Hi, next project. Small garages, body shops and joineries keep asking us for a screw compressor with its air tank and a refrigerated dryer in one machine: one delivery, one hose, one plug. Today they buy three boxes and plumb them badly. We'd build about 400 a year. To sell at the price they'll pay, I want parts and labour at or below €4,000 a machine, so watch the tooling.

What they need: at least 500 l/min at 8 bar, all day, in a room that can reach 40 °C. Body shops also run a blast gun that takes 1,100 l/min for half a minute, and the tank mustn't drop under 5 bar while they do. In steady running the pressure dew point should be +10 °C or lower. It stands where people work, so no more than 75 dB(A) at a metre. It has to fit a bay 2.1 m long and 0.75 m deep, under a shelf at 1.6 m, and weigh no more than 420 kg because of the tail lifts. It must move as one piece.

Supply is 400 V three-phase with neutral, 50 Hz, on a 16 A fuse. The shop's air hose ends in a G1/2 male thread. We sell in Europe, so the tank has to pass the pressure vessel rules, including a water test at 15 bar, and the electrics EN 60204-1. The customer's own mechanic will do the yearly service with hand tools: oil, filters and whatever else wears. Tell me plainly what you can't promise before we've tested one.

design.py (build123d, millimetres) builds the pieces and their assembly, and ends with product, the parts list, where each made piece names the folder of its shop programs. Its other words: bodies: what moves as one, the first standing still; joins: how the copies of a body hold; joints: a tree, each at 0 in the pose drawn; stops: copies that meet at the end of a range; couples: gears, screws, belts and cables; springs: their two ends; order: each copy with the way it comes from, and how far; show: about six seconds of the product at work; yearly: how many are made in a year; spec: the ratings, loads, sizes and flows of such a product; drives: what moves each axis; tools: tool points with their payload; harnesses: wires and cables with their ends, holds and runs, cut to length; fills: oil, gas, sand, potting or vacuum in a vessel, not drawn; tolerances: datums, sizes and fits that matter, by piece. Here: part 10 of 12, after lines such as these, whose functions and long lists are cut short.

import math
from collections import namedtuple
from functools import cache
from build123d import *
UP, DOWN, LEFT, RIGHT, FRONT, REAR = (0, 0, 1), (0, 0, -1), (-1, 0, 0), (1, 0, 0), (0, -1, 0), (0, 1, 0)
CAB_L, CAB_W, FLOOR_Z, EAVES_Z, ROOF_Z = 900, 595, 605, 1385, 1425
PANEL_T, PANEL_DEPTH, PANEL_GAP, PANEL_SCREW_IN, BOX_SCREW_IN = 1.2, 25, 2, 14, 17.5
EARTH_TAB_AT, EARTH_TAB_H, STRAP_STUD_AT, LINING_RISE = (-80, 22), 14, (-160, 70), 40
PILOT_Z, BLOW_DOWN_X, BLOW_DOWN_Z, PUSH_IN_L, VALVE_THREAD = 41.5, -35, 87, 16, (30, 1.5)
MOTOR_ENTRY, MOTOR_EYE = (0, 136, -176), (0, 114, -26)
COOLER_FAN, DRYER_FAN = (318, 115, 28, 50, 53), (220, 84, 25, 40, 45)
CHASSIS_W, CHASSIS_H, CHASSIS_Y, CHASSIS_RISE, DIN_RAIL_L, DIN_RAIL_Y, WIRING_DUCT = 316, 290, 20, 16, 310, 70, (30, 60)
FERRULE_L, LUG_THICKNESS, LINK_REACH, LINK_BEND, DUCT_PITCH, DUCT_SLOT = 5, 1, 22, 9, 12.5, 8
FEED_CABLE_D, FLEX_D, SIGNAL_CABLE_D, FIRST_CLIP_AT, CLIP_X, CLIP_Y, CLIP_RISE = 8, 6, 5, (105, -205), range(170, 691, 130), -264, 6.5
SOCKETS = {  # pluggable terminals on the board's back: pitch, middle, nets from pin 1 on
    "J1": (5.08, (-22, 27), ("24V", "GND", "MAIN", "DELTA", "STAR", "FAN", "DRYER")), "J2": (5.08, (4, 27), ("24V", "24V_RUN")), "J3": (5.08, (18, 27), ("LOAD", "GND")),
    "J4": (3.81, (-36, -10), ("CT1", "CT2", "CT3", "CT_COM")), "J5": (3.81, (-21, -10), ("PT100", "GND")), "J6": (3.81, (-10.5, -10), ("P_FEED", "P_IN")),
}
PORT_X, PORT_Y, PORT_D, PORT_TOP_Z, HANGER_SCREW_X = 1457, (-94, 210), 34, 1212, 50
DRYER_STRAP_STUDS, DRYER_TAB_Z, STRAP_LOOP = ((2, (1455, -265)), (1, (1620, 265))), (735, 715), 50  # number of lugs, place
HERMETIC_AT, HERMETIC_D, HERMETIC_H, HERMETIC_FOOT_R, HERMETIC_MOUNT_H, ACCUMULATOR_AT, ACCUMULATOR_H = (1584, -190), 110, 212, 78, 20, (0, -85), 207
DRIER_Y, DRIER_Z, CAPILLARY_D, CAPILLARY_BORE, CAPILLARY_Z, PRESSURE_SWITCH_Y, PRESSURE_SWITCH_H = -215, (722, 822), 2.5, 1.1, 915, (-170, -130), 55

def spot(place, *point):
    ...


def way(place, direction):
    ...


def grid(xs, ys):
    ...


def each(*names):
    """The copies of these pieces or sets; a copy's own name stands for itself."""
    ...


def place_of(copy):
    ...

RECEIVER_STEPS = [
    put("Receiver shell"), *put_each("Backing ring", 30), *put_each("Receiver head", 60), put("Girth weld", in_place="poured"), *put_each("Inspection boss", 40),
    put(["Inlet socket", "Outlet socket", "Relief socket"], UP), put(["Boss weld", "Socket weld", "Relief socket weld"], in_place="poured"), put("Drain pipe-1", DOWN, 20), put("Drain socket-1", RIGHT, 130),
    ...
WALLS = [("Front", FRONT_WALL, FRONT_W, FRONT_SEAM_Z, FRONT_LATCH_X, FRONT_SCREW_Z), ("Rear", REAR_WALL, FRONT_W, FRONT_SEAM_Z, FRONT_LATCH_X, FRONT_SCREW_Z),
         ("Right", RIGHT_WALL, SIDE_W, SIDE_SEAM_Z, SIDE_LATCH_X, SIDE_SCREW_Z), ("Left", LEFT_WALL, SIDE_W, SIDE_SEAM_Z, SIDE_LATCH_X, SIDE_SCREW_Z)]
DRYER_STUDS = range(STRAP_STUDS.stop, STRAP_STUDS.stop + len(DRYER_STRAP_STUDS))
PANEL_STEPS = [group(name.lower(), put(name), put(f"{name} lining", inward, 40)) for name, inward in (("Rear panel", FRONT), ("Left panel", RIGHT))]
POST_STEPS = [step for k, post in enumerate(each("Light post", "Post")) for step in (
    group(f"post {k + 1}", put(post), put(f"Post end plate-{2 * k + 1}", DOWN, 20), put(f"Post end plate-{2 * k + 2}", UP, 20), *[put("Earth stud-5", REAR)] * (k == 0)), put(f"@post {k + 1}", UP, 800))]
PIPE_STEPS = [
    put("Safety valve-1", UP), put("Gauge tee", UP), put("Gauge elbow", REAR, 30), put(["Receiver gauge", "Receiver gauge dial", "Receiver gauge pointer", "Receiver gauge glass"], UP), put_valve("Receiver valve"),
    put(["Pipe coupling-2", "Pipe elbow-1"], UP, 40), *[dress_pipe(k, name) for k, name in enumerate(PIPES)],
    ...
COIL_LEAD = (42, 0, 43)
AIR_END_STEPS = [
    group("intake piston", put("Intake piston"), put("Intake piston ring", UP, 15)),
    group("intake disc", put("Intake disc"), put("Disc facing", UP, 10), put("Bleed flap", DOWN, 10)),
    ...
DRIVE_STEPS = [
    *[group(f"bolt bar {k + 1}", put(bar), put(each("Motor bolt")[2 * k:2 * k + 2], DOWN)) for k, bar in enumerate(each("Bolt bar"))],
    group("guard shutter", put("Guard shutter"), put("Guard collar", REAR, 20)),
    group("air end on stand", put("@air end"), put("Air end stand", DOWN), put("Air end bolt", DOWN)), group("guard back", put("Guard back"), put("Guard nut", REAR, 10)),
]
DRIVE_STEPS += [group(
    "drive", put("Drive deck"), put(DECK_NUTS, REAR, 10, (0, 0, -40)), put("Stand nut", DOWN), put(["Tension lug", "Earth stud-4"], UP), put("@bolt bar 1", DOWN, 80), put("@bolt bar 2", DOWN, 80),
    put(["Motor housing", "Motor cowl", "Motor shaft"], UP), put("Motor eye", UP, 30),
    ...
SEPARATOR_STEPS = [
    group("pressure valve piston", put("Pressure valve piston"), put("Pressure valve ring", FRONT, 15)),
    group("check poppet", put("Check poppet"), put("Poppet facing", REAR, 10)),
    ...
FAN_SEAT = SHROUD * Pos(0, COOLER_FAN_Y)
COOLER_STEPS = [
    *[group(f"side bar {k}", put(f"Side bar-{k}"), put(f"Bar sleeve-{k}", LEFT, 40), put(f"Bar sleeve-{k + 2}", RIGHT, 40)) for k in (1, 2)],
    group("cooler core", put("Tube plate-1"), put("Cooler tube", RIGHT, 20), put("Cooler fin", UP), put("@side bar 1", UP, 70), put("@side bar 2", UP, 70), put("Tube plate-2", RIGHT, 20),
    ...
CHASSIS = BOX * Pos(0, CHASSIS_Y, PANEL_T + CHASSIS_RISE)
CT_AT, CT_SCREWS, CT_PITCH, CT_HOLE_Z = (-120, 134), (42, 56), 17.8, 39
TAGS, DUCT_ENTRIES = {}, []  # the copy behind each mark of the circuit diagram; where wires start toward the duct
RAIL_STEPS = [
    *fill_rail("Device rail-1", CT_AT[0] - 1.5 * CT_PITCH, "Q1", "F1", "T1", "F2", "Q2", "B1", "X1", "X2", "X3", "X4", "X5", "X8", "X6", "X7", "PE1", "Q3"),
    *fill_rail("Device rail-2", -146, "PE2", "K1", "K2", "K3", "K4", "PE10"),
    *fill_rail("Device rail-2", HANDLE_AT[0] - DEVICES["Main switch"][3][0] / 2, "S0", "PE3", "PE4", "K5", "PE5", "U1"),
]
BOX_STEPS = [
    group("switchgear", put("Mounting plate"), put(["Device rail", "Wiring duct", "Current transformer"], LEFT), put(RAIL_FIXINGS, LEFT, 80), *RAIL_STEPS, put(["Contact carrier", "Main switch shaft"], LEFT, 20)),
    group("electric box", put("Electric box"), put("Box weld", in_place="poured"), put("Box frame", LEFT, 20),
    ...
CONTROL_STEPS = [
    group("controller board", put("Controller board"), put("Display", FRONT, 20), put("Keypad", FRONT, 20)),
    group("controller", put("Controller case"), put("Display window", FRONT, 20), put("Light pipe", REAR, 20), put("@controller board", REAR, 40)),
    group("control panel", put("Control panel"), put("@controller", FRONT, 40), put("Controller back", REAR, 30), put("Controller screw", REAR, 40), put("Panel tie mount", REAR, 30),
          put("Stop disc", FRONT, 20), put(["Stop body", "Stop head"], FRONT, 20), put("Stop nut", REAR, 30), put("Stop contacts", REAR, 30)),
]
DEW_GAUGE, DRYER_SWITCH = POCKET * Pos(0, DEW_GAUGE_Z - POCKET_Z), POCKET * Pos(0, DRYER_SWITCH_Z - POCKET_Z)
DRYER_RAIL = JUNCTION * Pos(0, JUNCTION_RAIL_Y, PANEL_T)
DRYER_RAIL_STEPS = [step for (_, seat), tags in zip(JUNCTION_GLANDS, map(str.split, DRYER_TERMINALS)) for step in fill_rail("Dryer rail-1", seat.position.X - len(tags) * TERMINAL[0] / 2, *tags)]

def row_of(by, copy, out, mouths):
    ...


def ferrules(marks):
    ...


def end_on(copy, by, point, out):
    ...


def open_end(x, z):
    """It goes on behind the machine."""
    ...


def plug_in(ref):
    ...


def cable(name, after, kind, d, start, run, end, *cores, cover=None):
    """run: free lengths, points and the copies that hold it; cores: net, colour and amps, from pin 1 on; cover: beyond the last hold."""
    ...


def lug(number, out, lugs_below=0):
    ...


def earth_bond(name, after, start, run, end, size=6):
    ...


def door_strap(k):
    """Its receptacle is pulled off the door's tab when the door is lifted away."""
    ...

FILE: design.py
def panel_strap(name, tab, stud, out, length, lugs_below=0):
    """It loops over its stud, so that the panel can be held off and the receptacle pulled."""
    start, end = lug(stud, out, lugs_below), end_on(f"Earth tab-{tab}", "spade 6.3", (0, 0, EARTH_TAB_H), UP)
    foot, axis = Vector(start["at"]), way(place_of(f"Earth stud-{stud}"), UP)
    crest = foot + Vector(out) * STRAP_LOOP + axis * axis.dot(Vector(end["at"]) - foot) / 2
    return earth_bond(name, f"Earth nut-{stud}", start, [length, list(crest)], end, 2.5)


def single_phase(live, neutral, amps):
    return (live, "brown", amps), (neutral, "blue", amps), EARTH


def board_cores(ref, *amps):
    return zip(SOCKETS[ref][2], ("white", "brown", "green", "yellow", "grey", "pink", "blue"), amps)  # DIN 47100


def control_line(name, start, end, *run):
    """A tube between two push-in fittings."""
    ends = [end_on(copy, "fitting", (0, 0, PUSH_IN_L * (1 if copy in each("Pilot fitting") else 2)), UP) for copy in (start, end)]
    return cable(name, "Pilot fitting-1", "PTFE hose 6x4", 6, ends[0], run, ends[1])


def link(net, size, amps, marks, lane=0, lift=0):
    """A chain of single wires from entry to entry: through the duct, along a row, or round the rail's end into the duct.
    lane and lift keep it beside and above its neighbours."""
    ends = {mark.replace(".", "_"): ferrules(mark) for mark in marks.split()}
    names, runs = list(ends), []
    frame, after = (DRYER_RAIL, TAGS["PE9"]) if ends[names[0]]["at"][0] > CAB_L else (CHASSIS, TAGS["U1"])
    for pair in zip(names, names[1:]):
        a, b = [spot(frame.inverse(), *ends[name]["at"]) for name in pair]
        ducted, apart = [p for p in (a, b) if frame is CHASSIS and abs(p.Y) < DIN_RAIL_Y], abs(a.X - b.X)
        y = lane if ducted else math.copysign(max(abs(a.Y), abs(b.Y)) + LINK_REACH + lane, b.Y)
        points = [Vector(p.X, y, p.Z + lift * (abs(p.Y - y) > LINK_REACH + 7)) for p in (a, b)]
        if len(ducted) == 1:
            side, top = math.copysign(DIN_RAIL_L / 2 + 15 - lane, a.X), math.copysign(CT_AT[1] + 27 - lane, a.Y)
            points[:1] = [Vector(a.X, top, a.Z), Vector(side, top, a.Z + lift), Vector(side, y, a.Z + lift)]
        elif apart < 2 * LINK_BEND:  # straight across the duct, or in a round loop
            points = [Vector((a.X + b.X) / 2, b.Y + math.copysign(LINK_REACH + 15, y - b.Y), b.Z)] * (a.Y * b.Y > 0)
        length = sum((q - p).length for p, q in zip([a, *points], [*points, b])) - 2 * FERRULE_L + (8 if len(points) == 1 else 2 - (2 - math.pi / 2) * LINK_BEND * len(points))
        runs.append({"via": [pair[0], round(length), *[list(spot(frame, *p)) for p in points], pair[1]], "dressed": len(points) > 1, **({"in": "Wiring duct-1"} if len(ducted) == 2 and apart > 30 else {})})
        DUCT_ENTRIES.extend(ducted)
    return {"name": f"{net} from {marks.split('.')[0]}", "after": after, "ends": ends, "runs": runs, "wires": [[net, f"{p}.1", f"{q}.1", size, amps] for p, q in zip(names, names[1:])]}


# Supply: three phases, neutral and earth, 400 V 50 Hz, 10 A, from the site's isolator to the main switch S0, which feeds Q1, Q2, Q3 and F1 side by side.
# S0 is worked and padlocked from outside, through the left door; its handle holds the box's lid shut while it is on.
# Motor, 7.9 A: breaker Q1, then the current transformer, which carries no other load, and the main, delta and star contactors K1 to K3.
# The phase monitor U1 (10 mA) closes the coil circuit of K1 only while all three phases are there in the right sequence.
# The coils (entries 9 and 10) of K2 and K3 are each fed through the other's breaking contact (7 and 8), so that both can never be in.
# Cooler fan, 230 V 0.5 A: breaker Q2, the three poles of the overload relay B1 in series, contactor K4.
# Control, 24 V AC 1.3 A: fuse F1, transformer T1, fuse F2, controller; its return is earthed at PE10. The stop button breaks the supply of all five coils and of the load solenoid.
# Dryer, 230 V 1.8 A: breaker Q3 and contactor K5 (coil 5 and 6), which the stop button drops and the controller closes again only after a reset.
# The dryer's switch feeds the timed drain, the compressor through the high pressure switch, and the fan through its own.
# Earth: straps bond the box to its lid and the base, the base to the deck and each door, a post to the roof, and the dryer's floor to its fascia and sides.
# Posts and receiver are bonded by serrated bolts in weld nuts; the fixed panels and the dryer's hood by tapping screws, whose seats are masked.
EARTH, PHASES = ("PE", "green-yellow", 0), ("L1", "L2", "L3")
POWER, NEUTRAL, BRANCH, CONTROL = "1.5 mm2 black 600 V", "1.5 mm2 blue 600 V", "1 mm2 black 600 V", "0.75 mm2 red 600 V"
STOP_SCREWS = {f"s{k}": end_on("Stop contacts-1", "ferrule", (0, 19 * s, -38.8), (0, s, 0)) for k, s in ((1, -1), (2, 1))}
HARNESSES = [
    *[link(phase, "2.5 mm2 black 600 V", 10, f"Q1.{2 + 2 * k} S0.{2 * k + 1} {branch}.2", 4 * k - 6) for k, (phase, branch) in enumerate(zip(PHASES, ("Q2", "Q3", "F1")))],
    *[link(f"{phase} fused", POWER, 7.9, f"Q1.{2 * k + 1} K1.{2 * k + 1} K2.{2 * k + 1} U1.{2 * k + 1}", 4 - 4 * k, 4 + 2 * k) for k, phase in enumerate(PHASES)],
    *[link(winding, POWER, 4.6, f"K2.{2 * k + 2} K3.{2 * k + 2}", 4 * k, 4 + 4 * k) for k, winding in enumerate(("W2", "U2", "V2"))],
    link("Star point", BRANCH, 2.7, "K3.1 K3.5 K3.3", -8, -4),
    link("N", NEUTRAL, 2.5, "S0.7 K5.3 X7.2 T1.2", 7, -6),
    link("Control L", BRANCH, 0.2, "F1.1 T1.1"),
    link("24V unfused", CONTROL, 1.3, "T1.7 F2.1"),
    link("24V", CONTROL, 1.3, "F2.2 X4.2", 9, 3),
    link("GND", CONTROL, 1.3, "K5.5 T1.8 X5.2 PE10.1 K3.9 K2.9", 3, -9),
    link("GND", CONTROL, 0.5, "PE10.2 K4.10 K1.10", 8, -8),
    link("MAIN", CONTROL, 0.2, "U1.6 X3.2", -5, -16),
    link("Main coil", CONTROL, 0.2, "U1.2 K1.9", -9, -12),
    link("DELTA", CONTROL, 0.2, "X2.2 K3.7", -6, -12),
    link("Delta coil", CONTROL, 0.2, "K3.8 K2.10", 2),
    link("STAR", CONTROL, 0.2, "X1.2 K2.7", -3, -12),
    link("Star coil", CONTROL, 0.2, "K2.8 K3.10", -4),
    link("Fan coil", CONTROL, 0.2, "B1.8 K4.9", -4, 12),
    link("Fan fused", BRANCH, 0.5, "Q2.1 B1.1"),
    link("Fan pole 1", BRANCH, 0.5, "B1.2 B1.6", 10, 8),
    link("Fan pole 2", BRANCH, 0.5, "B1.5 B1.3"),
    link("Fan pole 3", BRANCH, 0.5, "B1.4 K4.1", 2, 13),
    link("Fan break", BRANCH, 0.5, "K4.2 K4.6"),
    link("Fan L", BRANCH, 0.5, "K4.5 X6.2", -9, 12),
    link("DRYER", CONTROL, 0.1, "K5.6 X8.2", 1, 8),
    link("Dryer fused", POWER, 1.8, "Q3.1 K5.1"),
    link("Dryer L", POWER, 1.8, "X21.1 X25.1", 0, 8),
    link("Dryer N", NEUTRAL, 1.8, "X22.1 X26.1", 8, 12),
    link("Dryer switched L", BRANCH, 1.8, "X23.1 X27.1 X32.1 X33.1", 12, -4),
    link("Compressor L", BRANCH, 1.4, "X29.1 X31.1"),
    link("Condenser fan L", BRANCH, 0.3, "X34.1 X35.1"),
    link("Dryer switched N", "1 mm2 blue 600 V", 1.8, "X24.1 X28.1 X30.1 X36.1", 16, 5),
    earth_bond("Box", "Earth nut-1", ferrules("PE4.2"), [115, [128, -108, 800]], lug(1, FRONT), 2.5),
    earth_bond("Base", "Earth nut-3", lug(2, REAR), [180, [52, 58, 660]], lug(3, REAR, 1)),
    earth_bond("Deck", "Earth nut-4", lug(3, RIGHT), [97, [84, -30, 638]], lug(4, LEFT)),
    earth_bond("Roof", "Earth nut-5", lug(5, UP), [150, [60, -252, 1370]], lug(6, FRONT)),
    *map(door_strap, range(len(WALLS))),
    panel_strap("Box lid", 5, 1, REAR, 180, 1), panel_strap("Dryer fascia", 6, DRYER_STUDS[0], REAR, 165),
    panel_strap("Dryer right side", 7, DRYER_STUDS[1], LEFT, 200), panel_strap("Dryer left side", 8, DRYER_STUDS[0], RIGHT, 180, 1),
    cable("Mains", "@electric box", "5x2.5 mains cable", 12, ferrules("S0.2 S0.4 S0.6 S0.8 PE3.2"), [135, "Power gland-1", 135, "Power gland-3", 449, [68, -24, 537], [60, 150, 515]], open_end(60, 490),
          *zip(PHASES, ("brown", "black", "grey"), [10] * 3), ("N", "blue", 2.5), EARTH),
    cable("Motor", "@electric box", "7x1.5 cable", 12, ferrules("K1.2 K1.4 K1.6 K2.2 K2.4 K2.6 PE2.2"),
          [132, "Power gland-2", 18, {"at": list(spot(place_of("Power gland-2"), 0, 0, 35)), "along": list(DOWN)}, 602, [130, 135, 645], [204, 195, 690], [250, 205, 830], [297, 130, 915]],
          end_on("Motor housing-1", "lead", MOTOR_ENTRY, DOWN), *[(winding, "black", 4.6) for winding in ("U1", "V1", "W1", "W2", "U2", "V2")], EARTH, cover="conduit 16"),
    cable("Cooler fan", "@roof", "3x1 cable", FEED_CABLE_D, ferrules("X6.1 X7.1 PE1.1"),
          [102, "Small gland-2", 449, [160, -130, 1205], [330, -60, 1175], {"tie": "Cooler fan guard-1", "at": list(spot(FAN_SEAT, -153, 0, -58.5)), "along": list(RIGHT)}, 101],
          end_on("Cooler fan motor-1", "lead", (-COOLER_FAN[1] / 2, 0, -75), LEFT), *single_phase("Fan L", "N", 0.5)),
    cable("Controls", "@control panel", "7x0.75 cable", FEED_CABLE_D, plug_in("J1"), [150, [398, -230, 1293], "Panel tie mount-1", 430, [240, -275, 1295], [170, -245, 1290], [120, -125, 1245], "Small gland-1", 97],
          ferrules("X4.1 X5.1 X3.1 X2.1 X1.1 B1.7 X8.1"), *board_cores("J1", 1.3, 1.3, 0.2, 0.2, 0.2, 0.2, 0.1)),
    cable("Motor current", "@control panel", "4x0.25 cable", SIGNAL_CABLE_D, {**plug_in("J4"), "fitted_in_place": True}, [135, [390, -240, 1256], "Panel tie mount-2", 515, [250, -275, 1257], [190, -235, 1252], [140, -20, 1235], "Signal gland-1", 95],
          end_on("Current transformer-1", "lead", (31, 0, 28), RIGHT), *board_cores("J4", *[0.02] * 4)),
    cable("Pressure", "@control panel", "2x0.5 cable", SIGNAL_CABLE_D, plug_in("J6"), [148, [422, -238, 1234], "Panel tie mount-3", 310, [295, -235, 1222], [295, -155, 1325]],
          end_on("Pressure sensor-1", "lead", (0, 0, 62), UP), *board_cores("J6", 0.02, 0.02)),
    cable("Temperature", "@control panel", "2x0.5 cable", SIGNAL_CABLE_D, plug_in("J5"),
          [150, [444, -230, 1248], [462, -255, 1210], "Panel tie mount-7", 105, "Panel tie mount-4", 105, "Panel tie mount-5", 260, [785, -250, 1175], [842, -272, 1120], "Post tie mount-2", 270, "Post tie mount-1", 370, [845, -235, 735], [810, -60, 708]],
          end_on("Discharge sensor-1", "lead", (0, 0, 34), UP), *board_cores("J5", 0.002, 0.002)),
    cable("Load solenoid", "@control panel", "2x0.5 cable", SIGNAL_CABLE_D, plug_in("J3"),
          [200, [474, -238, 1272], [480, -250, 1200], "Panel tie mount-6", 133, "Panel tie mount-8", 255, [745, -252, 1165], [805, -262, 1110], "Post tie mount-3",
           123, "Post tie mount-4", 245, [820, -250, 860], [805, -180, 840], "Drive tie mount-1", 82, "Drive tie mount-2", 145, [610, -186, 875], [612, -186, 912]],
          end_on("Load solenoid-1", "lead", COIL_LEAD, RIGHT), *board_cores("J3", 0.35, 0.35)),
    {"name": "Stop button", "after": "Stop contacts-1", "ends": {"a": plug_in("J2"), **STOP_SCREWS},
     "runs": [["a", 185, [470, -245, 1305], [525, -245, 1270], [552, -255, 1226], "s1"], ["a", 150, [470, -250, 1310], [545, -258, 1310], "s2"]],
     "wires": [[net, f"a.{k}", f"s{k}.1", CONTROL, 1] for k, net in enumerate(SOCKETS["J2"][2], 1)]},
    control_line("Pilot air", "Pilot fitting-1", "Pilot fitting-2", 290, [690, 105, 1012], [668, 30, 955], [645, -30, 926]),
    control_line("Load air", "Pilot fitting-3", "Pilot fitting-4", 150, [568, -109, 902], [592, -109, 873]),
    control_line("Scavenge", "Scavenge valve-1", "Pilot fitting-5", 385, [720, 135, 1015], [737, 20, 890], "Drive tie mount-3", 230, [775, -155, 855], [825, -115, 800]),
    cable("Dryer feed", "@dryer with filters", "3x1.5 cable", FEED_CABLE_D, ferrules("K5.2 K5.4 PE5.2"),
          [145, "Small gland-3", 142, "Cable clip-1", 100, "Cable clip-2", *[step for clip in each("Cable clip")[2:] for step in (CLIP_X.step + 1, clip)], 275, [790, CLIP_Y, 680], [835, -235, 695], "Small gland-4",
           640, [900, -205, 558], [1000, -185, 564], [1172, -155, 588], [1290, -142, 620], [1375, -140, 622], "Dryer gland-1", 165, [1406, -108, 716], "Cable gland-1", 85], {**ferrules("X21.2 X22.2 PE6.2"), "after": TAGS["PE9"]}, *single_phase("Dryer L", "Dryer N", 1.8)),
    cable("Dryer switch", "@hood", "4x1 cable", FEED_CABLE_D, ferrules("X25.2 X26.2 X27.2 X28.2"),
          [85, "Cable gland-2", 170, [1466, -75, 700], "Leg tie mount-1", 130, "Leg tie mount-2", 322, [1510, -90, 968], [1598, -130, 972], [1620, -200, 980]],
          row_of("spade 6.3", "Switch housing-1", REAR, [spot(DRYER_SWITCH, x, y, -26) for x, y in grid((0, 10), (-5.5, 5.5))]),
          ("Dryer L", "brown", 1.8), ("Dryer N", "blue", 1.8), ("Dryer switched L", "black", 1.8), ("Dryer switched N", "grey", 1.8)),
    cable("Refrigerant compressor", "Leg nut-1", "3x1 cable", FEED_CABLE_D, ferrules("X29.2 X30.2 PE8.2"), [85, "Cable gland-3", 215, [1485, -75, 705], "Leg tie mount-3", 190, [1505, -88, 895], [1570, -100, 905]],
          end_on("Hermetic compressor-1", "lead", (0, 40, HERMETIC_H + 12), REAR), *single_phase("Compressor L", "Dryer switched N", 1.4)),
    cable("Run capacitor", "Run capacitor-1", "2x0.75 cable", FLEX_D, end_on("Run capacitor-1", "lead", (0, 0, 58), UP), [230, [1516, -160, 860], [1540, -163, 900]],
          end_on("Hermetic compressor-1", "lead", (-14, 27, HERMETIC_H + 12), LEFT), ("Run winding", "brown", 0.8), ("Start winding", "black", 0.8)),
    cable("Timed drain", "Leg nut-1", "3x0.75 cable", FLEX_D, ferrules("X23.2 X24.2 PE7.2"), [85, "Flex gland-1", 200, [1434, -55, 715], [1445, -60, 800], "Leg grommet-3", 37],
          end_on("Timed drain-1", "lead", COIL_LEAD, RIGHT), *single_phase("Dryer switched L", "Dryer switched N", 0.1)),
    cable("High pressure switch", "Run capacitor-1", "2x0.75 cable", FLEX_D, ferrules("X31.2 X32.2"), [85, "Flex gland-2", 195, [1530, -75, 686], [1600, -88, 705], "Shroud tie mount-1", 165, [1690, -108, 788], [1700, -155, 785]],
          end_on("High pressure switch-1", "lead", (0, 0, PRESSURE_SWITCH_H), UP), ("Compressor L", "black", 1.4), ("Dryer switched L", "brown", 1.4)),
    cable("Fan pressure switch", "Run capacitor-1", "2x0.75 cable", FLEX_D, ferrules("X33.2 X34.2"), [85, "Flex gland-3", 150, [1555, -68, 682], [1610, -80, 688], "Shroud tie mount-2", 135, [1684, -97, 755], [1696, -114, 778]],
          end_on("Fan pressure switch-1", "lead", (0, 0, PRESSURE_SWITCH_H), UP), ("Dryer switched L", "brown", 0.3), ("Condenser fan L", "black", 0.3)),
    cable("Condenser fan", "Run capacitor-1", "3x0.75 cable", FLEX_D, ferrules("X35.2 X36.2 PE9.2"), [85, "Flex gland-4", 190, [1569, -45, 715], [1571, -35, 795]],
          end_on("Condenser fan motor-1", "lead", (-DRYER_FAN[1] / 2, 0, -68), LEFT), *single_phase("Condenser fan L", "Dryer switched N", 0.3)),
    earth_bond("Dryer", TAGS["PE9"], ferrules("PE6.1"), [50], end_on("Dryer earth stud-1", "ring M6", (0, 0, PANEL_T), LEFT), 1.5),
    cable("Gauge line", "@hood", "PA hose 6x2", 6, end_on("Access valve-1", "fitting", (0, 0, 40), UP), [212, [1518, -252, 1045], [1570, -232, 1072], [1608, -245, 1068]], end_on("Dryer gauge-1", "fitting", (0, 0, -34), DOWN)),
    cable("Condensate", "Leg nut-1", "PU hose 6x4", 6, end_on("Drain fitting-1", "fitting", (0, 0, PUSH_IN_L), UP), [105, "Leg grommet-1", 276, "Leg grommet-2", 230, [PORT_X, 275, 745], "Drain gland-1", 64], open_end(PORT_X, 595)),
]

# ---------------------------------------------------------------- Order of assembly

ORDER = [
    *RECEIVER_STEPS, *PIPE_STEPS, *AIR_END_STEPS, *DRIVE_STEPS, *SEPARATOR_STEPS, *COOLER_STEPS, *BOX_STEPS, *CONTROL_STEPS, *PANEL_STEPS, *POST_STEPS[::2],
